## Background
A robotics laboratory surveys vineyards. It maps trunks and posts, photographs the crop and reads radio tags at the row ends. Done on foot this is slow and hard to repeat. The laboratory needs a small wheeled field robot that drives between the vine rows with its sensors. It will build ten a year, and will move and exchange sensors between seasons without making a new structure.

## Goals
- Drive at 3 km/h on level soil, for 45 minutes with all sensors on.
- Climb 15 degrees with 1 kg of added instruments, and stand still there after a stop.
- Let any one wheel rise 30 mm over a clod or drop 40 mm into a rut. Stand with 40 mm clear below.
- Turn round on a headland 800 mm wide.
- Scan a level plane 200 to 300 mm above the ground with the scanner's full 240 degrees free, and tip it forward by at least 40 degrees.
- Have a stop button at least 450 mm above the ground that takes a push of 150 N. Releasing it must not restart the robot.
- Give access to fuse, plugs and computers from one side, in the field. Charge the batteries in place.

## Constraints
- Ready to drive, with the scanner in any position, it fits a crate of 600 x 350 x 600 mm (length, width, height).
- At most 8 kg without added instruments.
- Outdoors in dry weather, with dust and full sun, 5 to 40 °C.
- It carries these units:
  - laser scanner, 50 x 50 x 70 mm, 160 g, four M3 holes on a 40 mm square
  - two camera boards, 25 x 24 mm
  - two computers, 85 x 56 mm, 5 V and 2 A each
  - inertial board, 18 x 40 mm
  - tag reader, 36 x 40 mm, with an 80 x 18 mm antenna
  - satellite receiver, 28 x 28 mm, which needs open sky

**Design reasoning**

## What the soil asks of each wheel

I estimate 6.6 kg, so 7.6 kg or 75 N with instruments. On 15 degrees the slope takes 19.3 N. Rolling resistance, assumed at a tenth of the weight, takes 7.2 N. The sum is 26.5 N. Each arm's stop and shaft are reckoned for the whole 75 N on one wheel; the printed housing's bending, in the motor's heat, is still to be worked out.

## Six small wheels, turned by speed alone

| Choice | Taken | Alternative, and why it loses |
|---|---|---|
| Wheels | six, 124 mm, one gearmotor each: 26.5 / 6 x 0.062 = 0.27 N m | four with the same motor need 0.41 N m; it runs at 0.27 |
| Turning | sides at different speeds | a steered 124 x 60 wheel sweeps 138 mm; two leave 74 mm between them in 350, against 172 now |
| End springs | one shared by each pair | one per wheel loads the raised wheel and lightens its partner |
| Batteries | four packs, 86 Wh | two last about 32 minutes |
| Instrument box | slotted profile with panes | a folded box needs new holes for each new sensor |

The bought 75:1 gearmotor turns at 160 rpm free, on about 0.4 A, and stalls at 1.08 N m and 6.6 A. The climb takes 2.0 A per motor, or 6.0 A a side. The drive board allows 7 A continuously and 20 A for half a second.

## Wheels that follow, a box that stays upright

Each wheel sits 88 mm outboard of its own fore-and-aft pivot. Stops at 23 degrees up and 32 down give 34 and 47 mm of travel at the wheel's middle.

At front and rear, one torsion spring pushes the left and right arms apart with 18 N, 25 mm above the pivots. Both wheels get nearly the same load and the pair rolls freely. On these springs alone the box would fall over. So each middle arm has its own 4 mm spring of 11 N m/rad to the chassis. Together they resist roll with 2 x 11.2 x (116/88)² = 39 N m/rad.

The middle wheels also carry about half of the weight, which eases turning, because only the end wheels scrub sideways.

A horn on each arm meets the edge of a notch in the axle section at full bump: 75 x 88 / 38 = 174 N, or 22 MPa on 4 x 2 mm.

## The arm and its wheel

The arm is a printed housing round the motor. It turns on an 8 mm stainless sleeve that an M4 screw clamps between two walls. A cap below lets the motor drop out while the arm stays in place.

A brass hub grips the shaft's flat and drives the rim by a 12 mm hexagon. The gearbox's own bush is the only wheel bearing. With 75 N on the wheel, the 4 mm shaft sees 75 x 13.5 / 5.2 = 195 MPa where its flat begins. That leaves out the notch there and fatigue, as the shaft turns under the load. Both, and the bush's life, must be calculated before release; a separate wheel bearing may be needed.

## Packs low, sensors high

Three bent axle sections and two trays form the chassis, with the trays' underside 60 mm above the ground. Sections and deck carry 4 mm holes on a 10 mm grid, so instruments bolt on without new parts.

The box is 90 x 320 x 195 mm. Its slots hold five of the six panes, and sprung M3 nuts. The panes are 3 mm acrylic, and the long ones in the slots are cut short so that they can grow in the sun.

The scanner hangs ahead of the box with its window at 235 mm. A ray 30 degrees behind sideways crosses the box's side at y = -178, 5 mm ahead of the camera panel's face, so the full 240 degrees are free. A standard servo tips the cradle by 45 degrees. Its 0.2 kg on a 41 mm lever asks 0.08 N m of a servo rated at 0.3.

Receiver, reader and tag antenna sit under a plastic cover on the roof, which radio passes.

## A stop button within reach

The button stands over the middle axle on an 8 mm aluminium mast. A web in the roof cover carries a push to the roof's edges, next to the rails. The button opens the coils of two relays, whose rest contacts short the motors. It also clears a latch, so releasing it restarts nothing until the operator gives a command.

## Power and leads

Each pack has its own fuse and an ideal diode, so none feeds another. A 30 A fuse and a 50 A switch follow. Computers, sensors and fan want 2 x 2 + 1.1 = 5.1 A at full load, too much for one 5 A converter. So one feeds the lower computer and the fan with 2.1 A, and another, on the left pane, the upper computer and its sensors with 3.0 A. A third supplies the servo. A fan draws air through a filter in the floor and blows it out through one at the rear.

Motor leads rise through the section's notch in a loop that pays out at full droop, and meet at a terminal strip. The harness passes deck and floor through 24 mm grommets that let its plugs through.

## Processes for ten robots a year

| Pieces | Material | Process | What it asks |
|---|---|---|---|
| Axle sections, trays, deck | aluminium 5052-H32, 2 mm | laser-cut, bent | one thickness, 2 mm bend radius |
| Rails, posts | aluminium 6063-T6 | sawn profile | square ends |
| Panes | acrylic, 3 mm | laser-cut | flat outlines |
| Housings, caps, brackets, rims, shelf, cradle, camera panel, cover, holder, mast head and lid | PA12 | printed | 0.3 mm play in bores, no draft |
| Hubs | brass C360 | turned from hexagon bar | drive flats from the bar |
| Pivot pins, spring studs | stainless steel 303 | turned; sawn and drilled | stock sizes |
| Mast, spacers | aluminium 6061-T6 | turned | round bar |
| Tilt pivot | acetal | turned | round bar |
| Springs | spring steel | coiled | 5 mm radius where a leg bends |
| Tyre inserts | foam | sawn from tube | a plain ring |
| Drive and supply boards | FR4 | etched, placed | heavy currents in pours |

Sixty housings a year do not justify a mould. Tyres, motors, servo, converters and packs are bought.

## Building it and getting back in

The arms are built first. The middle section takes its arms, then come trays, end sections, end arms and packs. The box is closed round its loaded floor, left pane and roof, and gets deck and scanner. Box and deck go on with eight screws, the plugs are joined and the right pane closes the side. The wheels come last.

In the field six screws free that pane. The packs charge through their own sockets, but come out only with box and deck off.

## Verdicts

| Target | Verdict |
|---|---|
| 3 km/h | met by calculation: 3.5 km/h at the assumed resistance |
| 45 minutes | met by calculation: 86 Wh x 0.8 / 65 W = 64 minutes, with some 37 W for the motors and 28 W for the electronics; the brakes come on top and can draw at most 86 x 0.8 / 0.75 - 65 = 26.7 W |
| 15 degrees with 1 kg | not shown: within the current limit, but the motors' running torque is just reached. Each motor's fuse holds 2.5 A against 2.0, but less in the motor's heat; its rating there has to be checked. Long climbs to be tested, with stronger motors if these overheat |
| Stand still after a stop | missed: with shorted motors and no brake it creeps at about 0.2 m/s; park it across the slope. The drive needs spring-applied brakes that hold 19.3 x 0.062 = 1.2 N m in all at the wheels; they cost weight, current and room behind the motors |
| 30 mm up, 40 mm down | travel met: 34 and 47 mm. A limit cable lets both end wheels drop together by only about half. Full bump of a middle wheel takes 66 N, so the body rolls first |
| 40 mm clear | met on hard ground: 45 mm, about 43 with 1 kg amidships. Where the 3 mm studs sink in, 42 and about 40 remain: no margin with 1 kg, so the springs' preload must be set for it |
| 800 mm headland | room met: 0.54 m, or 0.6 m with the scanner tipped. On dry soil, with an assumed friction of 0.6 and 32 N on the end wheels, the turn needs 32 x 0.6 x 150 / 232 + 3 = about 15 N a side, nearly all that 7 A gives; to be tested |
| Scan plane, 240 degrees, 40 degree tip | met: 235 mm, free when level, 45 degrees |
| Stop button | height met: 533 mm. The mast sees about 10 MPa at 150 N, as the button sits 2 mm off its axis, but such a push drives the soft springs to their stops and may tip the robot. The mast stands over the middle axle, since 115 mm behind it the push would add 150 x 0.115 = 17 N m in pitch, while the rear spring, with 60 N at full bump, gives only 2 x 60 x 25 / 88 x 0.15 = 5 N m. The push is missed all the same: it upsets the box with 150 x 0.47 = 71 N m/rad about the pivots, against 39 from the springs in roll. In pitch each end wheel has (60 - 18) x 25 / 88 / 0.034 = 351 N/m, and the four give 4 x 351 x 0.15² = 32 N m/rad. Stiffer springs must hold the box upright in roll and pitch; their rates have to be worked out and tested, and the wheels will follow clods less freely. The latch holds after release, to be tried with the wheels raised |
| Access, charging in place | met for fuse, computers and the box's plugs, from the right, and for charging in place. The battery plugs and charging sockets lie on the left: the packs must be turned round, or the laboratory asked |
| Crate | met: 510 x 292 x 533 mm |
| 8 kg | met on the 6.6 kg estimate, which leaves 1.4 kg for brakes and stiffer springs; to be weighed with them, since their weight also burdens the climb |
| 1 kg of instruments | met amidships, on the slots of the box's frame, since the deck there has only 15 mm free on each side. On the free 40 mm of deck behind the box it nearly doubles the rear springs' load and sinks that axle by 2 + 9.8 x 0.17 / 32 x 150 = 10 mm. About 37 mm stay clear, a miss that the stiffer springs must mend; to be tested |
| Listed units | all have seats. The satellite receiver's sky should be open. The mast and its head stand 104 mm from it and hide only a strip; reception to be tested, and an outside antenna added if it falls short. Power met by calculation: the two converters for computers, sensors and fan give 2.1 and 3.0 A of 5 A each; what they can give in the hot box is to be tested. The upper computer's 3.0 A pass one header pin each way, about such a contact's limit; a second pair must share them |
| Dust, sun, heat | to be tested; the motor housings have no seals and need them if dust gets in. The box's temperature in full sun is to be calculated first |

Two more trade-offs remain. The wheels have no encoders. An unpowered scanner tipped past 39 degrees leans on its stop at 46 instead of sinking back.

## Creeping on slopes, toppling at a push

The model that follows still has unbraked motors and soft springs. Brakes, springs and the open calculation of the wheel shafts and their bushes hold up its release.

design.py (build123d, millimetres) builds the pieces and their assembly, and ends with product, the parts list, where each made piece names the folder of its shop programs. Its other words: bodies: what moves as one, the first standing still; joins: how the copies of a body hold; joints: a tree, each at 0 in the pose drawn; lifted: off the floor for this move; stops: copies that meet at the end of a range; rolls: how it runs on the floor; springs: their two ends; cables: drawn only; order: each copy with the way it comes from, and how far; show: about six seconds of the product at work; along: threaded on before the wire is fixed; yearly: how many are made in a year; spec: the ratings, loads, sizes and flows of such a product; drives: what moves each axis; tools: tool points with their payload. Part 1 of 3:

FILE: design.py
"""Six-wheel vineyard monitoring robot. It faces -y, its left side is +x, and the origin lies under the middle axle."""

import functools
import math

from build123d import *


# Running gear
AXLE_Z, AXLE_PITCH, TRACK = 62, 150, 232
PIVOT_X, BUMP, DROOP = 28, 23, 32
PIN_D, PIN_PLAY, PIVOT_SCREW_L, SLEEVE_D, BLOCK_R = 8, 0.2, 75, 14, 8

# Wheel: 2.2 inch bead seat, 12 mm hexagon drive, which carries the torque
TYRE_W, LUG_R, CARCASS_R, TYRE_WALL, CROWN_FLAT = 60, 59, 56, 2, 10
LUGS, LUG_SLANT, GROOVE_W = 18, 30, 3.8
STUD_D, STUD_TIP_D, STUD_H, STUD_ROWS = 4.2, 2.6, 4.5, (7, 19)
SEAT_R, FLANGE_R, BEAD_IN, BEAD_OUT, RIM_HALF, RIM_WALL = 28, 31, 21.5, 26, 28.5, 2
SPOKES, SPOKE_W, RIM_FACE = 6, 7, 13
INSERT_D, INSERT_BORE, INSERT_W = 102, 54, 39
HUB_AF, HUB_HEX, HUB_D, HUB_IN, HUB_OUT = 12, 6, 11, -12.5, 8
HUB_BORE, HUB_THREAD, HUB_SET = 8.5, 9, 3.5

# Gearmotor and its housing, measured outward from the pivot
MOTOR_D, MOTOR_L, GEARBOX_L, MOTOR_FACE, MOTOR_HOLES = 24.8, 54, 23, 70, 17
MOTOR_ENTRY, MOTOR_THREAD = 2, 2.5  # a face screw may go no deeper into the gearbox, whose gears run behind the thread
SHAFT_D, SHAFT_L, SHAFT_FLAT = 4, 12.5, 1.5
HOUSING_R, HOUSING_NECK_R, HOUSING_STEP, HOUSING_BACK, END_WALL = 17, 16, 42, 8, 3
EARS_X, EAR_Y, EAR_R, EAR_H, EAR_BOSS = (22, 52), 20.5, 4.5, 5, 8
LEAD_X, LEAD_Y, FUSE_LEG_Z = 13, 7, 4.4
FIN_Y, FIN_T, FIN_TOP, HORN_W, HORN_OVER, TAIL_LEVER = 13, 4, 31, 9, 3, 16
HOOK_Z, HOOK_PITCH, EYE_L, LIMIT_HOLE, COIL_ROOM = 25, 9, 10, (-19, 25), 10
MANDREL_D, ANVIL_YS, ANVIL_ZS, ANVIL_FOOT = 22, (-26.5, -10), (20, 26), 31

# Torsion springs, both wound up by their load: wire, mean coil radius, pitch, degrees wound, degrees of preload
END_SPRING = (3, 11.5, 3.2, 1620, 12)  # 18 N between the hooks at rest, 60 N and 1090 MPa with both arms at their stops
MIDDLE_SPRING = (4, 14, 4.4, 850, 7)  # 11 N m/rad, so the pair holds the box upright with 39 N m/rad; 1050 MPa at the stop
HOOK_R, HOOK_L = 5, 12
STUD_LEVER, LONG_LEG, SPRING_STUD_W, SPRING_STUD_L = 48, 54, 8, 14
SPRING_EYE_D, SPRING_EYE_MOUTH, SPRING_EYE_FLOOR, SPRING_EYE_Z = 4.4, 5, 3.5, 3  # the eye's floor from the stud's screw, and its middle from the wall
BUSH_D, BUSH_FLANGE, BUSH_SQUEEZE = 6, 8, 0.4  # the rubber bears 0.6 MPa at rest and 2 at the stops

# Chassis sheet: 4 mm holes on a 10 mm grid
SHEET, BEND_R, GRID, GRID_D = 2, 2, 10, 4
SECTION_L, SECTION_W, SECTION_TOP = 120, 70, 101
WALL_KNEE, WALL_FOOT, WALL_FOOT_HALF = 76, 53, 40
NOTCH_X, NOTCH_W, CORNER_R = 35, 40, 5
TRAY_L, TRAY_W, TRAY_Z, TRAY_TOP, TRAY_RELIEF = 146, 66, 60, 100, 6
TRAY_SCREWS = [(x, z) for x in (-50, 50) for z in (70, 90)]
SPACER_D, SPACER_L = 8, (AXLE_PITCH - SECTION_W - TRAY_W) / 2
PILLAR_L = 25
DECK_L, DECK_W, DECK_LIP = 380, 120, 26
DECK_Z = SECTION_TOP + PILLAR_L + SHEET
PILLARS = [(x, y) for y in (-175, -25, 25, 175) for x in (-50, 50)]
LIP_ROWS = (DECK_Z - 11, DECK_Z - 11 - GRID)
HARNESS_Y, HARNESS_D, HARNESS_PITCH = -40, 24, 4  # the grommets' bore passes an XT30 plug beside the other leads
PACK_L, PACK_W, PACK_H, PACK_R = 134, 24, 47, 8
STRAP_W, STRAP_T, STRAP_BRIDGE = 20, 1.2, 14
PACK_Y = PACK_W / 2 + STRAP_T
PAD_W, PAD_H, PAD_T = 44, 26, 6  # squeezed to 4 by the packs' ends
TIE_X, TIE_Y, TIE_W, MOTOR_LEAD_D = 25, 25, 2.5, 2
PLUG_Z, PLUG_L = 103, 10
BLADE_L, BLADE_W, BLADE_T, BLADE_Y, CONTACT_GRIP = 8, 4, 1.6, 3, 0.04  # T-plug
STRIP_Y, STRIP_POLES, STRIP_W, STRIP_H, STRIP_MOUTH = 5, 4, 20, 16, 6

# Frame: 15 mm profile with slots for M3 nuts and 3 mm panels
PROFILE, SLOT_W, SLOT_FLOOR, NUT_SLOT_W, NUT_SLOT, CORE_D, RAIL_THREAD = 15, 3.2, 2.5, 5.7, (3.9, 6.4), 2.5, 10
BOX_W, BOX_H, BOX_FRONT, BOX_REAR = 90, 195, -170, 150
BOX_Z = DECK_Z + SPACER_L
BOX_TOP, BOX_L, BOX_Y = BOX_Z + BOX_H, BOX_REAR - BOX_FRONT, (BOX_FRONT + BOX_REAR) / 2
RAIL_L, POST_L, RAIL_X = BOX_L - 2 * PROFILE, BOX_H - 2 * PROFILE, (BOX_W - PROFILE) / 2
RAIL_ZS = (BOX_Z + PROFILE / 2, BOX_TOP - PROFILE / 2)
POST_YS = (BOX_FRONT + PROFILE / 2, BOX_REAR - PROFILE / 2)
FEET = [(x, y) for x in (-RAIL_X, RAIL_X) for y in (-140, 120)]
BRACKET_L, BRACKET_T, BRACKET_RIM = 45, 2.5, 2
PANEL_T, TONGUE, PANEL_GROWTH = 3, 4.75, 0.5  # the long panels are cut short by what they grow in the sun
PANEL_L = RAIL_L - PANEL_GROWTH
FLOOR_Z, ROOF_Z = (z - SLOT_W / 2 + PANEL_T for z in RAIL_ZS)
PANEL_Z = BOX_Z + BOX_H / 2 - (PROFILE / 2 - SLOT_FLOOR - TONGUE)
SLOT_NUT = (10, 5.5, 2.3)
PANE_INSET, PANE_GAP, PANE_EAR, PANE_HOLE, PANE_SCREW_Y = 10, 0.5, 14, 4, 80  # the holes leave the screwed pane room to grow
SEAL_D, SEAL_PITCH = 18, 5  # the hole passes a USB plug

# Cameras: 25 x 24 boards with holes at 21 x 12.5; (x, z, turn)
CAMERA_PANEL_W, CAMERA_PANEL_ZS, CAMERA_SCREW_ZS, CAMERA_BOSS = 88, (242, 314), (249, 303), 3
CAMERAS = [(-21, 282, -90), (19, 285, 0)]
CAMERA_HOLES = [(x, y) for x in (-10.5, 10.5) for y in (-10, 2.5)]
RIBBON_W, RIBBON_SLOT = 16, 20

# Scanner, cradle and shelf
TILT_Y, TILT_Z, TILT = -245, 151, 45
SCANNER_W, SCANNER_BASE, SCANNER_H, SCANNER_HEAD_D, SCANNER_HOLES = 50, 37, 70, 40, 40
SCANNER_Y, SCANNER_Z, MIRROR_Z = -204, 176, 48
SEAM_Z, SEAM_RETURN, SEAM_W = 13.5, 6, 0.6
CRADLE_TOP, CRADLE_SKIRT = (31, 2, 68), (33, -8.5, 12)  # half width, front, then rear or height, from the tilt axis
ARM_IN, ARM_OUT, ARM_R = 24.5, 28.5, 10
TILT_STOP, HEEL_REACH, HEEL_ZS = TILT + 1, 15, (2, 7)  # the heel as it lies at the stop
HORN_HOLES, HORN_T, HORN_SEAT = 14, 3, ARM_IN - 1
CHEEK_IN, CHEEK_OUT, SHELF_FRONT, SHELF_Z, SHELF_TOP = 34.5, 42, -263, 137, 166
SHELF_T, SHELF_SCREW_Z, SHELF_SLOT_L, SHELF_TAB_X = 4, 160, 10, 15
DISC_D, DISC_T, DISC_GAP, JOURNAL_D, SPIGOT_D, SPIGOT_L, DISC_RECESS = 19, 2, 0.6, 12, 8, 3, (6, 5)
SERVO_L, SERVO_W, SERVO_OFFSET, SERVO_HOLES = 40, 20, 10, (48, 10)  # standard servo

# Roof
HOLDER_Y, HOLDER_L, HOLDER_W, HOLDER_TOP, HOLDER_LEG_X, IMU_Z, IMU_HOLES = -131, 42, 28, 355, 9.25, 351, 28
COVER_W, COVER_YS, COVER_TOP, COVER_WALL, COVER_BOSS = 58, (-14, 133), 360, 2, 10
COVER_SCREWS = [(x, y) for x in (-24, 24) for y in (COVER_YS[0] + 5, COVER_YS[1] - 5)]
READER_AT, READER_HOLES = (-7, 29), [(x, y) for x in (-15, 15) for y in (-17, 17)]
RECEIVER_AT, RECEIVER_HOLES = (-9, 104), [(-11, -11), (11, 11)]
READER_L, RECEIVER_L, MINI_SOCKET_H = 40, 28, 4
DIPOLE_L, DIPOLE_H, DIPOLE_T, DIPOLE_AT = 80, 18, 1, (69, 346)
SOCKET_AT, STOP_LEAD_AT, STOP_LEAD_D, ROOF_HOLE_AT, IMU_HOLE_AT = (18, 12), (16, 26), 3.5, (10, 69), (0, -98)
MAST_AT, MAST_D, MAST_COLLAR, HEAD_Z, HEAD_SOCKET = (0, 0), 8, 7, 441, 15  # over the middle axle, so that a push on the button has no lever in pitch
MAST_FLOOR, MAST_WEB, END_THREAD, END_DRILL = 4, 3, 11, 14
MAST_Z = ROOF_Z + MAST_FLOOR
MAST_L = round(HEAD_Z + HEAD_SOCKET - MAST_Z)
HEAD_ROWS = [(0, 16, 16, 0), (20, 22, 24, 0), (48, 30, 36, 6), (72, 30, 36, 2)]  # height, width, length, set back
HEAD_H, LID_T, LID_SCREWS = HEAD_ROWS[-1][0], 3, (-12, 16)

# Boards on the floor
COMPUTER_Y, COMPUTER_RISE, COMPUTER_T = -108, 20, 1.4
COMPUTER_HOLES = [(x, y) for x in (-39, 19) for y in (-24.5, 24.5)]  # Raspberry Pi pattern, 58 x 49
HEADER_AT, HEADER_H, HEADER_PITCH, HEADER_COLUMNS = (-10, 24.5), 8.5, 2.54, 20  # Raspberry Pi 40-pin header, even pins along the board's edge
HEADER_PINS = {"plus": [4], "minus": [6], "serial": [7, 8, 9, 10], "servo": [12]}
USB_PORTS = [(42.5, y, z) for y in (1, 19) for z in (5.5, 13.5)]
CONVERTER_YS, CONVERTER_HOLES = (-13, 10), [(-15, 7.5), (15, -7.5)]
SIDE_CONVERTER_AT = (30, 254)  # (y, z) of the third converter, inside the left pane
BOARD_Y, BOARD_L, BOARD_W, BOARD_T, BOARD_RISE = 81, 116, 58, 1.6, 8
BOARD_HOLES = [(x, y) for x in (-20, 50) for y in (-25, 25)]
BOARD_PLUGS = {"battery": (50, 0), "left": (-20.5, -14), "right": (-20.5, 14), "signal": (40, 0), "stop": (39, 24), "probe": (39, -24), "logic": (51.5, 15.5), "servo": (51.5, -14.5), "upper": (28, -16)}
SUPPLY_Y, SUPPLY_W, SUPPLY_L, SUPPLY_RISE = sum(CONVERTER_YS) / 2, 58, 48, 30
SUPPLY_HOLES = [(x, y) for x in (-25, 25) for y in (-19, 19)]
SUPPLY_INLETS, SUPPLY_OUTLET, FUSE_PEG = [(11.5 * (k - 1.5), -17) for k in range(4)], (11, 14), (-10.5, 14)
XT30_L, XT30_W, XT30_PITCH, XT30_BODY, XT30_NOSE, XT30_WALL, XT30_HOLE, XT60_PITCH = 10.2, 5.2, 5, 5.2, 5.5, 0.7, 1.8, 7.2
SWITCH_Z, SWITCH_D, FRONT_HOLE_AT = 228, 12, (-19, 226)
FAN_Y, FAN_W, FAN_T, FAN_HOLES, FAN_INLET, FILTER_T = -118, 40, 10, 32, 36, 3
VENT_Z, VENT_L, VENT_W, VENT_ROWS = 282, 26, 4, (-12, -4, 4, 12)

M3_CLEAR, M4_CLEAR, TAP_DRILL_M4, PILOT_SMALL, PILOT_LARGE, EDGE, LEAD_IN, PRINT_PLAY = 3.4, 4.3, 3.3, 1.7, 2.3, 0.4, 0.6, 0.3
X, Y, Z = Vector(1, 0, 0), Vector(0, 1, 0), Vector(0, 0, 1)
UP = (Align.CENTER, Align.CENTER, Align.MIN)
DOWN = (Align.CENTER, Align.CENTER, Align.MAX)


def aim(at, out, along=None):
    """A place whose z axis points out."""
    return Location(Plane(at, x_dir=along, z_dir=out))


def span(half, pitch=GRID):
    """Evenly spaced values from -half to half."""
    return [-half + k * pitch for k in range(round(2 * half / pitch) + 1)]


def block(xs, ys, zs, mode=Mode.ADD):
    """Adds a box between the given limits to the part being built, or cuts it away."""
    with Locations((sum(xs) / 2, sum(ys) / 2, sum(zs) / 2)):
        Box(abs(xs[1] - xs[0]), abs(ys[1] - ys[0]), abs(zs[1] - zs[0]), mode=mode)


def rods(points, way, d, length, mode=Mode.ADD):
    """Adds cylinders that start at the points and run along way, or cuts them away."""
    with Locations(*[aim(p, way) for p in points]):
        Cylinder(d / 2, length, align=UP, mode=mode)


def bores(points, way, d, length):
    rods(points, way, d, length, Mode.SUBTRACT)


def lead_in(at, way, d):
    """Chamfers the mouth of a bore that starts at the point and runs along way."""
    with Locations(aim(at, way)):
        Cone(d / 2 + LEAD_IN, d / 2 - LEAD_IN, 2 * LEAD_IN, align=UP, mode=Mode.SUBTRACT)


def perforate(plane, holes, depth):
    """Cuts the holes (u, v, diameter) of a plane through depth on both sides of it."""
    add([Solid.make_cylinder(d / 2, 2 * depth, Plane(plane.from_local_coords((u, v, -depth)), z_dir=plane.z_dir)) for u, v, d in holes], mode=Mode.SUBTRACT)


def clear_of(grid, special):
    """The special holes, and the grid holes that leave a web beside them."""
    return special + [(u, v, GRID_D) for u, v in grid if all(math.hypot(u - a, v - b) > (d + GRID_D) / 2 + SHEET for a, b, d in special)]


def channel(plane, width, back, edge):
    """The section of a sheet bent to a U: outside width, height of its back and of its edges."""
    way = math.copysign(1, edge - back)
    with BuildSketch(plane) as section:
        for inset, mode in ((0, Mode.ADD), (SHEET, Mode.SUBTRACT)):
            with Locations((0, back + way * 100)):
                RectangleRounded(width - 2 * inset, 200 - 2 * inset, BEND_R + SHEET - inset, mode=mode)
        with Locations((0, (back + edge) / 2)):
            Rectangle(width, abs(edge - back), mode=Mode.INTERSECT)
    return section.sketch


# ---------------------------------------------------------------- wheels

def tyre_outline(edge, flank, shoulder, crown):
    """Sidewall, shoulder and crown of a half tyre through (radius, height) points."""
    ThreePointArc(edge, *flank)
    ThreePointArc(flank[1], *shoulder)
    TangentArc((crown, CROWN_FLAT), shoulder[1], tangent=(0, 1))
    Line((crown, 0), (crown, CROWN_FLAT))


@functools.cache
def make_tyre():
    half, inner = TYRE_W / 2, CARCASS_R - TYRE_WALL
    pitch, slant = 360 / LUGS, math.radians(LUG_SLANT)
    flank = Plane((0, 0, half / 2), z_dir=(0, math.cos(slant), math.sin(slant)))
    turns = [math.degrees((half / 2 - z) * math.tan(slant) / LUG_R) for z in STUD_ROWS]
    with BuildPart() as lug:
        with BuildSketch(Plane.XZ):
            with BuildLine():
                tyre_outline((42, half - 2.2), ((44, half - 0.6), (47, half)), ((53, 28), (56.3, 23)), LUG_R)
                Polyline((42, half - 2.2), (47, half - 2.8), (51, 24.2), (53.4, 19), (inner + 1.2, CROWN_FLAT + 1), (inner + 1.2, 0), (LUG_R, 0))
            make_face()
        revolve(axis=Axis.Z)
        split(bisect_by=Plane.YZ.offset(20))
        split(bisect_by=Plane(Rot(0, 0, -pitch / 2) * flank.offset(GROOVE_W / 2).location))
        split(bisect_by=Plane(Rot(0, 0, pitch / 2) * flank.offset(-GROOVE_W / 2).location), keep=Keep.BOTTOM)
        for z, turn, root, lean in zip(STUD_ROWS, turns, (AXLE_Z - STUD_H, 56.2), (0, 14)):
            with Locations(Rot(0, 0, turn) * Pos(root, 0, z) * Rot(0, 90 - lean, 0)):
                Cone(STUD_D / 2, STUD_TIP_D / 2, STUD_H, align=UP)
    with BuildPart() as tyre:
        with BuildSketch(Plane.XZ):
            with BuildLine():
                tyre_outline((FLANGE_R + 0.3, BEAD_OUT), ((37, 28), (45, half - 1.5)), ((51, 25.7), (53.8, 20.5)), CARCASS_R)
                tyre_outline((FLANGE_R + 1, BEAD_OUT - 2), ((37.5, 26), (45, half - 3.5)), ((49.6, 24.2), (51.8, 20)), inner)
                Polyline((FLANGE_R + 0.3, BEAD_OUT), (SEAT_R, BEAD_OUT), (SEAT_R, BEAD_IN), (FLANGE_R - 1, BEAD_IN), (FLANGE_R + 1, BEAD_OUT - 2))
                Line((inner, 0), (CARCASS_R, 0))
            make_face()
            mirror(about=Plane.XZ)
        revolve(axis=Axis.Z)
        pair = (lug.part, Rot(0, 0, pitch / 2) * lug.part.mirror(Plane.XY))
        add([one.transformed(rotate=(0, 0, k * pitch - turns[0])) for k in range(LUGS) for one in pair])
    return tyre.part


def make_tyre_insert():
    with BuildPart() as insert:
        Cylinder(INSERT_D / 2, INSERT_W)
        Hole(INSERT_BORE / 2)
    return insert.part


def make_rim():
    barrel, back = SEAT_R - RIM_WALL, HUB_OUT - HUB_HEX
    with BuildPart() as rim:
        with BuildSketch(Plane.XZ):  # dished web and hub boss
            Polygon((0, back), (10, back), (10, 10), (barrel + 1, 18), (barrel + 1, 26), (9, 19), (6, 19), (5.5, RIM_FACE), (0, RIM_FACE), align=None)
        revolve(axis=Axis.Z)
        with BuildSketch(Plane.XY.offset(back)) as windows:
            Circle(barrel + 2)
            Circle(11, mode=Mode.SUBTRACT)
            with PolarLocations(0, SPOKES):
                Polygon((0, -SPOKE_W / 2 - 1), (SEAT_R + 1, -SPOKE_W / 2 + 1), (SEAT_R + 1, SPOKE_W / 2 - 1), (0, SPOKE_W / 2 + 1), align=None, mode=Mode.SUBTRACT)
            fillet([v for v in windows.vertices() if math.hypot(v.X, v.Y) < 12], 1)
        extrude(amount=RIM_HALF - back, mode=Mode.SUBTRACT)
        with BuildSketch(Plane.XZ):  # barrel with its flanges and bead ribs
            Polygon((barrel, 0), (SEAT_R, 0), (SEAT_R, BEAD_IN - 2), (FLANGE_R - 1, BEAD_IN - 1.5), (FLANGE_R - 1, BEAD_IN), (SEAT_R, BEAD_IN), (SEAT_R, BEAD_OUT), (FLANGE_R, BEAD_OUT),
                    (FLANGE_R, RIM_HALF - 0.7), (FLANGE_R - 0.7, RIM_HALF), (barrel + 1.5, RIM_HALF), (barrel, RIM_HALF - 2), align=None)
            mirror(about=Plane.XZ)
        revolve(axis=Axis.Z)
        with BuildSketch(Plane.XY.offset(back)):
            RegularPolygon((HUB_AF + PRINT_PLAY) / 2, 6, major_radius=False)
        extrude(amount=HUB_HEX, mode=Mode.SUBTRACT)
        with Locations((0, 0, back)):
            Cone(7.4, 6, 0.8, align=UP, mode=Mode.SUBTRACT)
        Hole(M4_CLEAR / 2)
    return rim.part


def make_hub():
    with BuildPart() as hub:
        with BuildSketch(Plane.XY.offset(HUB_IN)):
            RegularPolygon(HUB_AF / 2, 6, major_radius=False)
        extrude(amount=HUB_OUT - HUB_IN)
        with BuildSketch(Plane.XZ):
            Polygon((0, HUB_IN), (HUB_D / 2 - EDGE, HUB_IN), (HUB_D / 2, HUB_IN + EDGE), (HUB_D / 2, HUB_OUT - HUB_HEX), (7, HUB_OUT - HUB_HEX), (7, HUB_OUT - 1), (6, HUB_OUT), (0, HUB_OUT), align=None)
        revolve(axis=Axis.Z, mode=Mode.INTERSECT)
        Hole(TAP_DRILL_M4 / 2)
        bores([(0, 0, HUB_IN)], Z, SHAFT_D, HUB_BORE)
        bores([(0, 0, HUB_OUT)], -Z, 4, HUB_THREAD)  # M4 for the wheel screw
        bores([(0, 0, HUB_IN + HUB_SET)], -X, 3, HUB_D)  # M3 for the set screw
    return hub.part


# ---------------------------------------------------------------- swing arms

def housing_tube(start, end):
    """The stepped tube round the motor, between two places along it."""
    rods([(start, 0, 0)], X, 2 * HOUSING_NECK_R, HOUSING_STEP - start)
    rods([(HOUSING_STEP, 0, 0)], X, 2 * HOUSING_R, end - HOUSING_STEP)


def housing_ears(inner, outer):
    """The two pairs of ears, so high above the parting."""
    for x, height in zip(EARS_X, (inner, outer)):
        with BuildSketch() as ears:
            with Locations((x, 0)):
                SlotCenterToCenter(2 * EAR_Y, 2 * EAR_R, rotation=90)
        extrude(ears.sketch, amount=height)


INNER_EARS, OUTER_EARS = ([(x, y) for y in (-EAR_Y, EAR_Y)] for x in EARS_X)
PIN_L = SECTION_W - 2 * SHEET - PIN_PLAY
HOUSING_W = PIN_L - 2 * PRINT_PLAY
COIL_AT = Vector((MANDREL_D + MIDDLE_SPRING[0]) / 2 - MIDDLE_SPRING[1], -(FIN_Y + FIN_T + HOUSING_W / 2) / 2, 0)  # its load holds the middle spring against the mandrel


def fin_outline():
    """The spring fin. At full bump its horn meets the edge of the section's notch; at full droop its tail lies flat under the top."""
    edge, top, bump, droop = NOTCH_X - PIVOT_X, SECTION_TOP - AXLE_Z, math.radians(BUMP), math.radians(DROOP)
    horn = [Vector(x, top + HORN_OVER).rotate(Axis.Z, -BUMP) for x in (edge + HORN_W, edge)]
    tail = Vector(-TAIL_LEVER, top - SHEET).rotate(Axis.Z, DROOP)
    throat, knee = (edge + FIN_TOP * math.sin(bump)) / math.cos(bump), (FIN_TOP * math.cos(droop) - top + SHEET) / math.sin(droop)
    return [(-BLOCK_R, 0), (horn[0].X, 0), *[(p.X, p.Y) for p in horn], (throat, FIN_TOP), (knee, FIN_TOP), (tail.X, tail.Y), (tail.X, tail.Y - FIN_T)]


def make_motor_housing():
    end, eye_x = MOTOR_FACE + END_WALL, HOOK_PITCH + BUSH_D
    nose, flank, (low, high) = COIL_AT.X + MIDDLE_SPRING[1] + MIDDLE_SPRING[0] / 2, EARS_X[0] - EAR_R, ANVIL_ZS
    with BuildPart() as housing:
        housing_tube(HOUSING_BACK - END_WALL, end)
        chamfer(housing.edges().filter_by(GeomType.CIRCLE).sort_by(Axis.X)[-1], 0.8)
        block((HOUSING_BACK, MOTOR_FACE), (-20, 20), (-20, 0), Mode.SUBTRACT)
        housing_ears(EAR_BOSS, EAR_H)
        with BuildSketch(Plane.XZ):  # pivot block
            Circle(BLOCK_R)
            Rectangle(HOUSING_BACK - 1, 2 * BLOCK_R, align=(Align.MIN, Align.CENTER))
        extrude(amount=FIN_Y + FIN_T, both=True)
        block((-BLOCK_R, 0), (-COIL_ROOM, COIL_ROOM), (-BLOCK_R, BLOCK_R), Mode.SUBTRACT)  # the end spring swings in here as a pair of arms rolls
        rods([(0, FIN_Y + FIN_T, 0)], Y, SLEEVE_D, HOUSING_W / 2 - FIN_Y - FIN_T)
        rods([(0, -FIN_Y - FIN_T, 0)], -Y, MANDREL_D, HOUSING_W / 2 - FIN_Y - FIN_T)
        chamfer(housing.edges().filter_by(GeomType.CIRCLE).sort_by(Axis.Y)[0], LEAD_IN)
        with BuildSketch(Plane.XZ.offset(-FIN_Y)):
            Polygon(*fin_outline(), align=None)
        extrude(amount=-FIN_T)
        block((-eye_x, eye_x), (FIN_Y, FIN_Y + EYE_L), (2 * HOOK_Z - FIN_TOP, FIN_TOP))
        with BuildSketch(Plane.XZ.offset(-ANVIL_YS[0])):  # anvil: it pushes the middle spring's short leg, and leaves it when the wheel drops
            Polygon((flank, 0), (ANVIL_FOOT, 0), (ANVIL_FOOT, EAR_BOSS), (EARS_X[0], high), (nose, high), (nose, low), (flank, low + nose - flank), align=None)
        extrude(amount=ANVIL_YS[0] - ANVIL_YS[1])
        bores([(HOUSING_BACK, 0, 0)], X, MOTOR_D + 0.4, MOTOR_FACE - HOUSING_BACK)
        with BuildSketch(Plane.YZ.offset(MOTOR_FACE)):  # slot for the shaft's bush, and the face screws
            SlotCenterPoint((0, -10), (0, 0), 7.4)
            with GridLocations(MOTOR_HOLES, 0, 2, 1):
                Circle(M3_CLEAR / 2)
        extrude(amount=END_WALL, mode=Mode.SUBTRACT)
        bores([(0, -HOUSING_W / 2, 0)], Y, PIN_D + PRINT_PLAY, HOUSING_W)
        for way in (Y, -Y):
            lead_in(way * (-HOUSING_W / 2), way, PIN_D + PRINT_PLAY)
        bores([(x, FIN_Y, HOOK_Z) for x in span(HOOK_PITCH, HOOK_PITCH)], Y, BUSH_D, EYE_L)
        bores([(LIMIT_HOLE[0], FIN_Y, LIMIT_HOLE[1])], Y, 2, FIN_T)
        bores([(LEAD_X, y, 0) for y in (-LEAD_Y, LEAD_Y)], Z, 3.5, HOUSING_R)
        bores([(x, y, 0) for x, y in INNER_EARS], Z, PILOT_LARGE, EAR_BOSS + 2)
        bores([(x, y, 0) for x, y in OUTER_EARS], Z, M3_CLEAR, EAR_H)
    return housing.part


def make_motor_cap():
    """It comes off downward, so that a motor drops out with the arm still on its pin."""
    with BuildPart() as cap:
        housing_tube(HOUSING_BACK + 0.3, MOTOR_FACE - 0.3)
        split(bisect_by=Plane.XY, keep=Keep.BOTTOM)
        housing_ears(-EAR_H, -EAR_BOSS)
        bores([(HOUSING_BACK, 0, 0)], X, MOTOR_D + 0.4, MOTOR_FACE - HOUSING_BACK)
        bores([(x, y, 0) for x, y in INNER_EARS], -Z, M3_CLEAR, EAR_H)
        bores([(x, y, 0) for x, y in OUTER_EARS], -Z, PILOT_LARGE, EAR_BOSS)
    return cap.part


def make_gearmotor():
    back = MOTOR_FACE - MOTOR_L
    with BuildPart() as motor:
        rods([(back, 0, 0)], X, MOTOR_D - 0.4, MOTOR_L - GEARBOX_L)
        rods([(MOTOR_FACE - GEARBOX_L, 0, 0)], X, MOTOR_D, GEARBOX_L)
        rods([(MOTOR_FACE, 0, 0)], X, 7, 2.5)
        rods([(back, 0, 0)], -X, 8, 2)
        for y in (-LEAD_Y, LEAD_Y):
            block((LEAD_X - 1, back), (y - 1.2, y + 1.2), (-0.5, 0))
        bores([(MOTOR_FACE - 10, 0, 0)], X, SHAFT_D + 0.04, 13)
        bores([(MOTOR_FACE, y, 0) for y in (-MOTOR_HOLES / 2, MOTOR_HOLES / 2)], -X, 3, MOTOR_THREAD)
    return motor.part


def make_gearmotor_shaft():
    end = MOTOR_FACE + SHAFT_L
    with BuildPart() as shaft:
        rods([(MOTOR_FACE - 10, 0, 0)], X, SHAFT_D - 0.02, 10 + SHAFT_L)
        block((end - 8, end), (-2, 2), (SHAFT_FLAT, 2), Mode.SUBTRACT)
    return shaft.part


def make_motor_fuse():
    """Behind the motor, whose heat it shares: one leg lies on the plus tab, the other takes the red lead."""
    back, leg = HOUSING_BACK + 0.8, 0.8
    with BuildPart() as fuse:
        block((back, back + 2.6), (-7, 5), (-3, 6))
        fillet(fuse.edges().filter_by(Axis.X), 1)
        for z in (0, FUSE_LEG_Z - leg):
            block((back + 1, back + 1 + leg), (5, LEAD_Y), (z, z + leg))
            block((back + 1, LEAD_X + 1), (LEAD_Y - leg / 2, LEAD_Y + leg / 2), (z, z + leg))
    return fuse.part


def make_pivot_pin():
    """A sleeve that its through screw clamps between the section's walls."""
    with BuildPart() as pin:
        Cylinder(PIN_D / 2, PIN_L)
        chamfer(pin.edges().filter_by(GeomType.CIRCLE), EDGE)
        Hole(M4_CLEAR / 2)
    return pin.part


def coil_ends(spring):
    """Where the wire leaves a left-hand coil about z, and which way: first below, then above."""
    _, radius, pitch, wrap, _ = spring
    half = wrap / 360 * pitch / 2
    return (Vector(radius, 0, -half), Y), (Vector(radius, 0, half).rotate(Axis.Z, -wrap), (-Y).rotate(Axis.Z, -wrap))


def torsion_spring(spring, legs):
    """The coil with a leg at each end, through the corners given."""
    wire_d, radius, pitch, _, _ = spring
    ends = coil_ends(spring)
    with BuildPart() as part:
        with BuildLine() as coil:
            Helix(pitch, 2 * ends[1][0].Z, radius, center=(0, 0, ends[0][0].Z), lefthand=True)
        path = coil.edge()
        with BuildSketch(Plane(path @ 0, z_dir=path % 0)):
            Circle(wire_d / 2)
        sweep(path=path, is_frenet=True)
        for (root, way), corners in zip(ends, legs):
            with Locations(aim(root, way)):  # the pitch runs out smoothly into the leg; drawn as a knuckle
                Sphere(wire_d / 2 + 0.06)
            runs = [(b - a).normalized() for a, b in zip([root, *corners], corners)]
            with BuildLine() as wire:
                for corner, before, after in zip(corners, runs, runs[1:]):
                    Line(root, corner - before * HOOK_R)
                    root = corner + after * HOOK_R
                    TangentArc(corner - before * HOOK_R, root, tangent=before)
                Line(root, corners[-1])
            with BuildSketch(Plane(wire.edges()[0] @ 0, z_dir=way)):
                Circle(wire_d / 2)
            sweep(path=wire.wire())
    return part.part


def make_end_spring():
    """Each leg rises clear of the pivot pin, turns outward and hooks into a fin."""
    legs = []
    for (root, _), side in zip(coil_ends(END_SPRING), (1, -1)):
        eye = Vector(side * PIVOT_X, HOOK_Z, root.Z)
        legs.append([root + HOOK_Z * Y, eye, eye - side * (HOOK_R + HOOK_L) * Z])
    return torsion_spring(END_SPRING, legs)


MIDDLE_TIPS = [root + way * length for (root, way), length in zip(coil_ends(MIDDLE_SPRING), (ANVIL_ZS[1], LONG_LEG))]


def make_middle_spring():
    """On the housing's mandrel: the short leg lies on the anvil, the long one passes through the eye of the section's stud. A wheel that drops leaves it slack, but held in place by that eye."""
    return torsion_spring(MIDDLE_SPRING, [[tip] for tip in MIDDLE_TIPS])


def stud_place():
    """In the arm's frame: on the section's wall, with the floor of its eye under the middle spring's long leg."""
    root, way = coil_ends(MIDDLE_SPRING)[1]
    at = root + way * STUD_LEVER + way.rotate(Axis.Z, 90) * (MIDDLE_SPRING[0] / 2 + SPRING_EYE_FLOOR)
    return aim((COIL_AT.X + at.X, SHEET - SECTION_W / 2, at.Y), Y, (way.X, 0, way.Y))


STUD = stud_place()
SPRING_EYE = Vector(-SPRING_STUD_W / 2, SPRING_EYE_FLOOR + SPRING_EYE_D / 2, SPRING_EYE_Z)  # the mouth where the leg goes in


def make_spring_stud():
    """A length of square bar, screwed to the wall at z = 0. The leg runs along x through its closed eye, and so keeps it from turning."""
    half = SPRING_STUD_W / 2
    with BuildPart() as stud:
        block((-half, half), (-half, SPRING_STUD_L - half), (0, SPRING_STUD_W))
        bores([(0, 0, 0)], Z, 4, SPRING_STUD_W)  # M4
        with Locations(aim(SPRING_EYE, -X)):
            CounterSinkHole(SPRING_EYE_D / 2, SPRING_EYE_MOUTH / 2, counter_sink_angle=90)
    return stud.part


# ---------------------------------------------------------------- chassis

SECTION_TOP_HOLES = [(x, y, GRID_D) for x in span(50) for y in span(25) if abs(x) < NOTCH_X or abs(y) > NOTCH_W / 2]


def section_wall_holes(middle):
    """(x, z, diameter) in the wall at +y; the other wall is this one turned half round."""
    pivots = [(x, AXLE_Z, M4_CLEAR) for x in (-PIVOT_X, PIVOT_X)]
    if middle:
        return pivots + [(x, z, GRID_D) for x, z in TRAY_SCREWS] + [(-PIVOT_X - STUD.position.X, AXLE_Z + STUD.position.Z, M4_CLEAR)]
    return clear_of([(x, z) for x in span(50) for z in (70, 80, 90)], pivots)


def axle_section(middle):
    half = SECTION_L / 2
    with BuildPart() as section:
        extrude(channel(Plane.YZ, SECTION_W, SECTION_TOP, WALL_FOOT), amount=half, both=True)
        with BuildSketch(Plane.XZ):
            Polygon((-WALL_FOOT_HALF, WALL_FOOT), (WALL_FOOT_HALF, WALL_FOOT), (half, WALL_KNEE), (half, SECTION_TOP), (-half, SECTION_TOP), (-half, WALL_KNEE), align=None)
        extrude(amount=SECTION_W, both=True, mode=Mode.INTERSECT)
        for side in (-1, 1):
            block((side * NOTCH_X, side * half), (-NOTCH_W / 2, NOTCH_W / 2), (SECTION_TOP - SHEET, SECTION_TOP), Mode.SUBTRACT)
        fillet([e for e in section.edges().filter_by(Axis.Z) if abs(e.center().X) > half - 1 and abs(e.center().Y) < NOTCH_W / 2 + 1], CORNER_R)
        perforate(Plane.XY.offset(SECTION_TOP), SECTION_TOP_HOLES, SHEET)
        for side in (-1, 1):
            perforate(Plane.XZ.offset(-side * SECTION_W / 2), [(side * x, z, d) for x, z, d in section_wall_holes(middle)], SHEET)
    return section.part


def make_end_section():
    return axle_section(False)


def make_middle_section():
    return axle_section(True)


TRAY_FLOOR_HOLES = [(x, y, GRID_D) for x in span(60) for y in span(20) if abs(x) >= STRAP_W]
STRAP_SLOTS = [(0, y + way * (STRAP_BRIDGE + GRID_D) / 2) for y in (-PACK_Y, PACK_Y) for way in (-1, 1)]
TRAY_FLAP_HOLES = [(y, z, GRID_D) for y in span(20) for z in (71, 81, 91)]
TRAY_WALL_HOLES = [(x, z, GRID_D) for x, z in TRAY_SCREWS]


def make_battery_tray():
    with BuildPart() as tray:
        extrude(channel(Plane.YZ, TRAY_W, TRAY_Z, TRAY_TOP), amount=TRAY_L / 2 - TRAY_RELIEF, both=True)
        extrude(channel(Plane.XZ, TRAY_L, TRAY_Z, TRAY_TOP), amount=TRAY_W / 2 - TRAY_RELIEF, both=True)
        fillet([e for e in tray.edges().group_by(Axis.Z)[-1] if e.length < SHEET + 1], CORNER_R)
        perforate(Plane.XY.offset(TRAY_Z), TRAY_FLOOR_HOLES, SHEET)
        perforate(Plane.YZ, TRAY_FLAP_HOLES, TRAY_L)
        perforate(Plane.XZ, TRAY_WALL_HOLES, TRAY_W)
        with BuildSketch(Plane.XY.offset(TRAY_Z)):
            with Locations(*STRAP_SLOTS):
                SlotCenterToCenter(STRAP_W, GRID_D)
        extrude(amount=SHEET, mode=Mode.SUBTRACT)
    return tray.part


DECK_HOLES = clear_of([(x, y) for x in span(50) for y in span(175)], [(0, HARNESS_Y, HARNESS_D)] + [(x, y, GRID_D) for x, y in FEET])
DECK_LIP_HOLES = [(x, z, GRID_D) for x in span(45) for z in LIP_ROWS]


def make_deck():
    with BuildPart() as deck:
        extrude(channel(Plane.YZ, DECK_L, DECK_Z, DECK_Z - DECK_LIP), amount=DECK_W / 2, both=True)
        fillet(deck.edges().filter_by(Axis.Y).group_by(Axis.Z)[0], CORNER_R)
        perforate(Plane.XY.offset(DECK_Z), DECK_HOLES, SHEET)
        perforate(Plane.XZ, DECK_LIP_HOLES, DECK_L)
    return deck.part


@functools.cache
def make_spacer():
    with BuildPart() as spacer:
        Cylinder(SPACER_D / 2, SPACER_L, align=UP)
        chamfer(spacer.edges().filter_by(GeomType.CIRCLE), EDGE)
        Hole(M3_CLEAR / 2)
    return spacer.part


def blades(face, z, thickness, mode):
    """A T-plug's two poles, one upright and one flat, that reach back from a face."""
    for y, across, high in ((-BLADE_Y, thickness, BLADE_W), (BLADE_Y, BLADE_W, thickness)):
        block((face - BLADE_L, face), (y - across / 2, y + across / 2), (z - high / 2, z + high / 2), mode)


def make_battery_pack():
    """Six sub-C cells in two sticks, standing on edge, with the T-socket at the +x end."""
    with BuildPart() as pack:
        with BuildSketch(Plane.YZ):
            with Locations((0, PACK_H / 2)):
                RectangleRounded(PACK_W, PACK_H, PACK_R)
        extrude(amount=PACK_L / 2, both=True)
        chamfer(pack.faces().filter_by(Axis.X).edges(), 1)
        blades(PACK_L / 2, PLUG_Z - TRAY_Z - SHEET, BLADE_T - CONTACT_GRIP, Mode.SUBTRACT)
    return pack.part


def make_battery_plug():
    with BuildPart() as plug:
        block((0, PLUG_L), (-6, 6), (-2.5, 5))
        fillet(plug.edges().filter_by(Axis.X), 1.5)
        blades(0, 0, BLADE_T, Mode.ADD)
        for x in (2, 4.5, 7):
            block((x, x + 1), (-7, 7), (4.4, 5), Mode.SUBTRACT)
    return plug.part


def make_battery_strap():
    """Drawn tight round one pack and the strip of the tray's floor between two slots."""
    half, centre = STRAP_BRIDGE / 2, Vector(PACK_W / 2 - PACK_R, PACK_R)
    to_edge = Vector(half, -SHEET) - centre
    touch = centre + to_edge.normalized().rotate(Axis.Z, math.degrees(math.acos(PACK_R / to_edge.length))) * PACK_R
    with BuildPart() as strap:
        for grow, mode in ((STRAP_T, Mode.ADD), (0, Mode.SUBTRACT)):
            with BuildSketch(Plane.YZ):
                with Locations((0, PACK_H / 2)):
                    RectangleRounded(PACK_W, PACK_H, PACK_R)
                Polygon((-half, -SHEET), (half, -SHEET), (touch.X, touch.Y), (-touch.X, touch.Y), align=None)
                if grow:
                    offset(amount=grow)
            extrude(amount=STRAP_W / 2, both=True, mode=mode)
    return strap.part


def make_pack_pad():
    with BuildPart() as pad:
        Box(PAD_W, PAD_H, PAD_T, align=UP)
    return pad.part


def make_pack_thermostat():
    with BuildPart() as thermostat:
        block((-20, 0), (-3.75, 3.75), (0, 3.6))
        fillet(thermostat.edges().filter_by(Axis.X), 0.8)
    return thermostat.part


def make_cable_tie():
    """Through two grid holes, and over a motor's two leads."""
    half = GRID / 2 - math.sqrt(GRID_D ** 2 - TIE_W ** 2) / 2
    with BuildPart() as tie:
        for grow, mode in ((1, Mode.ADD), (0, Mode.SUBTRACT)):
            with BuildSketch(Plane.XZ):
                Polygon((-half, -SHEET), (half, -SHEET), (half, 0), (MOTOR_LEAD_D - 0.3, MOTOR_LEAD_D), (0.3 - MOTOR_LEAD_D, MOTOR_LEAD_D), (-half, 0), align=None)
                if grow:
                    offset(amount=grow)
            extrude(amount=TIE_W / 2, both=True, mode=mode)
        block((-2.2, 2.2), (-2.2, 2.2), (MOTOR_LEAD_D + 0.5, MOTOR_LEAD_D + 4))
    return tie.part


POLES = span((STRIP_POLES - 1) * GRID / 2)


def make_terminal_strip():
    with BuildPart() as strip:
        block((-STRIP_POLES * GRID / 2, STRIP_POLES * GRID / 2), (-4, 4), (0, 8))
        for x in POLES:
            block((x - 4, x + 4), (-STRIP_W / 2, STRIP_W / 2), (0, 10))
        screws = [(x, y, 10) for x in POLES for y in (-5.5, 5.5)]
        rods(screws, Z, 6.5, STRIP_H - 10)
        bores(screws, Z, 4.5, STRIP_H - 10)
        for side in (-1, 1):
            bores([(x, side * STRIP_W / 2, STRIP_MOUTH) for x in POLES], -side * Y, 6, 3)
        bores([(x, 0, 0) for x in (-GRID, GRID)], Z, 3.2, 8)
        bores([(x, 0, 8) for x in (-GRID, GRID)], Z, 6, STRIP_H)
    return strip.part


# ---------------------------------------------------------------- box

def profile_outline():
    """The profile's section, counter-clockwise, without its core hole."""
    half, mouth, nut = PROFILE / 2, SLOT_W / 2, NUT_SLOT_W / 2
    jaw = [(half, half - 0.5), (half, mouth + 0.3), (half - 0.3, mouth), (NUT_SLOT[1], mouth), (NUT_SLOT[1], nut), (NUT_SLOT[0], nut), (NUT_SLOT[0], mouth), (SLOT_FLOOR, mouth)]
    side = [(x, -y) for x, y in jaw] + jaw[::-1]
    return [(x * c - y * s, x * s + y * c) for c, s in ((1, 0), (0, 1), (-1, 0), (0, -1)) for x, y in side]


def rail(length, tapped=False):
    with BuildPart() as bar:
        with BuildSketch():
            Polygon(*profile_outline(), align=None)
            Circle(CORE_D / 2, mode=Mode.SUBTRACT)
        extrude(amount=length / 2, both=True)
        if tapped:  # M3 at each end, for the brackets' corner screws
            for way in (Z, -Z):
                bores([way * (length / 2)], -way, 3, RAIL_THREAD)
    return bar.part


def make_long_rail():
    return rail(RAIL_L)


def make_post():
    return rail(POST_L)


def make_cross_rail():
    return rail(BOX_W, tapped=True)


BRACKET_STEPS = (1.5 * PROFILE, 2.5 * PROFILE)
BRACKET_HOLES = [(s, PROFILE / 2) for s in BRACKET_STEPS] + [(PROFILE / 2, s) for s in BRACKET_STEPS]


def make_corner_bracket():
    with BuildPart() as bracket:
        with BuildSketch() as outline:
            Polygon((0, 0), (BRACKET_L, 0), (BRACKET_L, PROFILE), (PROFILE, BRACKET_L), (0, BRACKET_L), align=None)
            fillet(outline.vertices(), 3)
        extrude(amount=BRACKET_T + BRACKET_RIM)
        with BuildSketch(Plane.XY.offset(BRACKET_T)):  # pockets between rim and ribs
            add(outline.sketch)
            offset(amount=-1.6)
            with Locations((PROFILE, PROFILE)):
                Rectangle(2 * BRACKET_L, 1.6, mode=Mode.SUBTRACT)
                Rectangle(1.6, 2 * BRACKET_L, mode=Mode.SUBTRACT)
                Rectangle(BRACKET_L, 1.6, rotation=45, align=(Align.MIN, Align.CENTER), mode=Mode.SUBTRACT)
        extrude(amount=BRACKET_RIM, mode=Mode.SUBTRACT)
        with Locations((PROFILE / 2, PROFILE / 2), *BRACKET_HOLES):
            Hole(M3_CLEAR / 2)
    return bracket.part


def panel(width, height, centre, holes=(), slots=(), vents=()):
    """A pane for an opening of width x height, with a tongue all round; holes (u, v, diameter), slots (u, v, turn), vents (v)."""
    with BuildPart() as pane:
        with BuildSketch():
            with Locations(centre):
                RectangleRounded(width + 2 * TONGUE, height + 2 * TONGUE, 1)
            for u, v, d in holes:
                with Locations((u, v)):
                    Circle(d / 2, mode=Mode.SUBTRACT)
            for u, v, turn in slots:
                with Locations(Pos(u, v) * Rot(0, 0, turn) * Pos(0, RIBBON_SLOT)):
                    SlotOverall(RIBBON_W + 4, 3, mode=Mode.SUBTRACT)
            for v in vents:
                with Locations((0, v)):
                    SlotOverall(VENT_L, VENT_W, mode=Mode.SUBTRACT)
        extrude(amount=PANEL_T)
    return pane.part


def make_side_panel():
    with BuildPart() as pane:
        with BuildSketch():
            Rectangle(PANEL_L + 2 * TONGUE, POST_L - 1)
            Rectangle(RAIL_L - 1, POST_L + 2 * TONGUE)
            with Locations(*[(y - BOX_Y, z - PANEL_Z) for y, z in SIDE_POSTS]):
                Circle(M3_CLEAR / 2, mode=Mode.SUBTRACT)
        extrude(amount=PANEL_T)
    return pane.part


PANE_SCREWS = [(BOX_Y + y, z) for y in (-PANE_SCREW_Y, PANE_SCREW_Y) for z in RAIL_ZS]
PANE_POST_SCREWS = [(y, BOX_Z + BOX_H / 2) for y in POST_YS]


def make_service_panel():
    """The right pane, screwed on from outside by six ears: the way to the fuse, the plugs and the computers."""
    with BuildPart() as pane:
        with BuildSketch() as outline:
            with Locations((BOX_Y, BOX_Z + BOX_H / 2)):
                Rectangle(BOX_L - 2 * PANE_INSET, BOX_H - 2 * PANE_INSET)
            chamfer(outline.vertices(), BRACKET_L + PROFILE + PANE_GAP * math.sqrt(2) - 2 * PANE_INSET)
            with Locations(*PANE_SCREWS, *PANE_POST_SCREWS):
                Rectangle(PANE_EAR, PANE_EAR)
            fillet(outline.vertices(), 3)
            with Locations(*PANE_SCREWS, *PANE_POST_SCREWS):
                Circle(PANE_HOLE / 2, mode=Mode.SUBTRACT)
        extrude(amount=PANEL_T)
    return pane.part


def on_floor(y, points):
    """Where the points of a board lie when its length runs along the robot."""
    return [(-b, y + a) for a, b in points]


OPENING_W = BOX_W - 2 * PROFILE
COMPUTER_POSTS, BOARD_POSTS = on_floor(COMPUTER_Y, COMPUTER_HOLES), on_floor(BOARD_Y, BOARD_HOLES)
CONVERTER_POSTS = [(a, y + b) for y in CONVERTER_YS for a, b in CONVERTER_HOLES]
SIDE_POSTS = [(SIDE_CONVERTER_AT[0] - a, SIDE_CONVERTER_AT[1] + b) for a, b in CONVERTER_HOLES]
SUPPLY_POSTS = [(x, SUPPLY_Y + y) for x, y in SUPPLY_HOLES]
HOLDER_SCREWS = [(side * HOLDER_LEG_X, HOLDER_Y + side * 15) for side in (-1, 1)]
FAN_CORNERS = [(x, y) for x in (-FAN_HOLES / 2, FAN_HOLES / 2) for y in (-FAN_HOLES / 2, FAN_HOLES / 2)]
FAN_SCREWS = [(x, FAN_Y + y) for x, y in FAN_CORNERS]
VENT_SCREWS = [(x, VENT_Z + z) for x, z in FAN_CORNERS]


def make_front_panel():
    return panel(OPENING_W, POST_L, (0, PANEL_Z), [(*FRONT_HOLE_AT, SEAL_D)], CAMERAS)


def make_rear_panel():
    return panel(OPENING_W, POST_L, (0, PANEL_Z), [(0, SWITCH_Z, SWITCH_D + 0.3), *[(*p, M3_CLEAR) for p in VENT_SCREWS]], vents=[VENT_Z + z for z in VENT_ROWS])


def make_floor_panel():
    return panel(OPENING_W, PANEL_L, (0, BOX_Y), [(0, HARNESS_Y, HARNESS_D), (0, FAN_Y, FAN_INLET), *[(*p, 2.8) for p in COMPUTER_POSTS], *[(*p, M3_CLEAR) for p in BOARD_POSTS + CONVERTER_POSTS + SUPPLY_POSTS + FAN_SCREWS]])


def make_roof_panel():
    return panel(OPENING_W, PANEL_L, (0, BOX_Y), [(*ROOF_HOLE_AT, SEAL_D), (*IMU_HOLE_AT, SEAL_D), (*MAST_AT, M4_CLEAR), *[(*p, 2.6) for p in HOLDER_SCREWS], *[(*p, M3_CLEAR) for p in COVER_SCREWS]])


# ---------------------------------------------------------------- cameras and scanner

CAMERA_SEATS = [Pos(x, z, PANEL_T + CAMERA_BOSS) * Rot(0, 0, turn) for x, z, turn in CAMERAS]
CAMERA_SCREWS = [(x, z) for x in (-RAIL_X, RAIL_X) for z in CAMERA_SCREW_ZS]


def make_camera_panel():
    low, high = CAMERA_PANEL_ZS
    bosses = [(seat * Pos(*p)).position for seat in CAMERA_SEATS for p in CAMERA_HOLES]
    with BuildPart() as plate:
        with BuildSketch():
            with Locations((0, (low + high) / 2)):
                RectangleRounded(CAMERA_PANEL_W, high - low, 2)
            with Locations(*CAMERA_SCREWS):
                Circle(M3_CLEAR / 2, mode=Mode.SUBTRACT)
            with Locations(*[Pos(x, z) * Rot(0, 0, turn) * Pos(0, RIBBON_SLOT) for x, z, turn in CAMERAS]):
                SlotOverall(RIBBON_W + 4, 3, mode=Mode.SUBTRACT)
        extrude(amount=PANEL_T)
        rods(bosses, -Z, 5.4, CAMERA_BOSS)
        bores(bosses, -Z, PILOT_SMALL, CAMERA_BOSS + PANEL_T)
    return plate.part


@functools.cache
def make_camera():
    with BuildPart() as camera:
        with BuildSketch():
            RectangleRounded(25, 24, 1.5)
            with Locations(*CAMERA_HOLES):
                Circle(1.15, mode=Mode.SUBTRACT)
        extrude(amount=1)
        block((-4.2, 4.2), (-11, -2.6), (1, 4))
        rods([(0, -6.8, 4)], Z, 7, 2)
        bores([(0, -6.8, 5.4)], Z, 3, 1)
        block((-4, 4), (0, 5), (1, 2.3))
        block((-10, 10), (7, 12), (-2.5, 0))  # ribbon socket
        block((-RIBBON_W / 2, RIBBON_W / 2), (9, 12), (-1, -0.7), Mode.SUBTRACT)
    return camera.part


RIBBON_DEPTH = CAMERA_BOSS + PANEL_T + PROFILE

def make_ribbon():  # its run on to the computer is among the cables
    """The end of a camera's flat cable, from its socket through both panels."""
    with BuildPart() as ribbon:
        with BuildSketch(Plane.YZ) as bend:
            Polygon((9, -1), (RIBBON_SLOT - 0.15, -1), (RIBBON_SLOT - 0.15, -RIBBON_DEPTH), (RIBBON_SLOT + 0.15, -RIBBON_DEPTH), (RIBBON_SLOT + 0.15, -0.7), (9, -0.7), align=None)
            for corner, radius in (((RIBBON_SLOT - 0.15, -1), 2), ((RIBBON_SLOT + 0.15, -0.7), 2.3)):
                fillet(bend.vertices().sort_by_distance(corner)[0], radius)
        extrude(amount=RIBBON_W / 2, both=True)
    return ribbon.part


SCANNER_SCREWS = [(x, y) for x in (-SCANNER_HOLES / 2, SCANNER_HOLES / 2) for y in (-SCANNER_HOLES / 2, SCANNER_HOLES / 2)]
SCANNER_SOCKET = (-SCANNER_W / 2, -17, 7)


def make_scanner():
    head, half, back = SCANNER_HEAD_D / 2, SCANNER_W / 2, SEAM_RETURN - SCANNER_W / 2
    with BuildPart() as scanner:
        with BuildSketch():
            RectangleRounded(SCANNER_W, SCANNER_W, 3)
        extrude(amount=SCANNER_BASE)
        fillet(scanner.edges().group_by(Axis.Z)[-1], 1.5)
        block((-half, half), (-half, back), (SEAM_Z - SEAM_W / 2, SEAM_Z + SEAM_W / 2), Mode.SUBTRACT)  # seam round the lower front cover
        block((-half, half), (back - SEAM_W, back), (0, SEAM_Z), Mode.SUBTRACT)
        with BuildSketch():
            RectangleRounded(SCANNER_W - 2 * SEAM_W, SCANNER_W - 2 * SEAM_W, 3 - SEAM_W)
        extrude(amount=SEAM_Z + SEAM_W)
        with BuildSketch(Plane.XZ) as turret:  # collar, window and cap
            Polygon((0, SCANNER_BASE), (head + 1, SCANNER_BASE), (head + 1, 51), (head, 52), (head - 0.8, 52), (head - 0.8, 67), (head, 67), (head, SCANNER_H), (0, SCANNER_H), align=None)
            fillet(turret.vertices().sort_by_distance((head, SCANNER_H))[0], 1.5)
        revolve(axis=Axis.Z)
        bores([(0, 0, MIRROR_Z)], Z, 30, 19)
        bores([(0, 0, MIRROR_Z)], -Z, 6.04, MIRROR_Z)
        bores([(x, y, 0) for x, y in SCANNER_SCREWS], Z, 3, 6)
        x, y, z = SCANNER_SOCKET
        block((x, x + 1.5), (y - 3.5, y + 3.5), (z - 1.5 + CONTACT_GRIP, z + 1.5), Mode.SUBTRACT)
    return scanner.part


def make_scanner_mirror():
    with BuildPart() as rotor:
        rods([(0, 0, MIRROR_Z + 0.5)], Z, 16, 18)
        split(bisect_by=Plane((0, 0, MIRROR_Z + 10), z_dir=(0, -1, 1)), keep=Keep.BOTTOM)
        rods([(0, 0, MIRROR_Z - 10)], Z, 6, 11)
    return rotor.part


def make_mini_plug():
    with BuildPart() as plug:
        block((-17, 0), (-5.5, 5.5), (-4.2, 4.2))
        fillet(plug.edges().filter_by(Axis.X), 1.5)
        block((0, 1.5), (-3.5, 3.5), (-1.5, 1.5))
    return plug.part


HORN_SCREWS = [(HORN_HOLES / 2 * math.cos(a), HORN_HOLES / 2 * math.sin(a)) for a in (math.radians(45 + 90 * k) for k in range(4))]
BOSS_X = CHEEK_IN - 0.5


def make_cradle():
    """Built about the tilt axis."""
    (half, front, rear), (skirt_half, skirt_front, skirt_z), top = CRADLE_TOP, CRADLE_SKIRT, SCANNER_Z - TILT_Z
    with BuildPart() as cradle:
        for wall, mode in ((0, Mode.ADD), (3, Mode.SUBTRACT)):
            for w, y, z in ((skirt_half, skirt_front + wall / 2, skirt_z), (half, front - wall / 3, top - wall)):
                with BuildSketch(Plane.XY.offset(z)):
                    with Locations((0, (y + rear) / 2)):
                        Rectangle(2 * (w - wall), rear - y - 2 * wall)
            loft(mode=mode)
        for start in (ARM_IN, -ARM_OUT):
            with BuildSketch(Plane.YZ.offset(start)):
                Circle(ARM_R)
                Polygon((-7, 0), (ARM_R, 0), (18, top - 1), (4, top - 1), (-7, skirt_z), align=None)
            extrude(amount=ARM_OUT - ARM_IN)
        with BuildSketch(Plane.YZ.offset(ARM_OUT)):  # boss, and the heel that meets the shelf's ledge
            Circle(ARM_R)
            with Locations(Rot(0, 0, -TILT_STOP) * Pos(0, HEEL_ZS[0])):
                Rectangle(HEEL_REACH, HEEL_ZS[1] - HEEL_ZS[0], align=(Align.MIN, Align.MIN))
        extrude(amount=BOSS_X - ARM_OUT)
        bores([(BOSS_X, 0, 0)], -X, SPIGOT_D + PRINT_PLAY, SPIGOT_L + 0.5)
        lead_in((BOSS_X, 0, 0), -X, SPIGOT_D + PRINT_PLAY)
        bores([(ARM_IN, 0, 0)], X, M3_CLEAR, BOSS_X)
        rods([(-ARM_IN, 0, 0)], X, 2 * ARM_R, ARM_IN - HORN_SEAT)
        bores([(-HORN_SEAT, 0, 0)], -X, 7, ARM_OUT - HORN_SEAT)
        bores([(BOSS_X, y, z) for y, z in HORN_SCREWS], -X, M3_CLEAR, BOSS_X + ARM_OUT)  # for the horn's screws, and through the other arm for their driver
        bores([(x, y + SCANNER_Y - TILT_Y, top) for x, y in SCANNER_SCREWS], -Z, M3_CLEAR, 3)
    return cradle.part


SERVO_SCREWS = [(SERVO_OFFSET + y, z) for y in (-SERVO_HOLES[0] / 2, SERVO_HOLES[0] / 2) for z in (-SERVO_HOLES[1] / 2, SERVO_HOLES[1] / 2)]
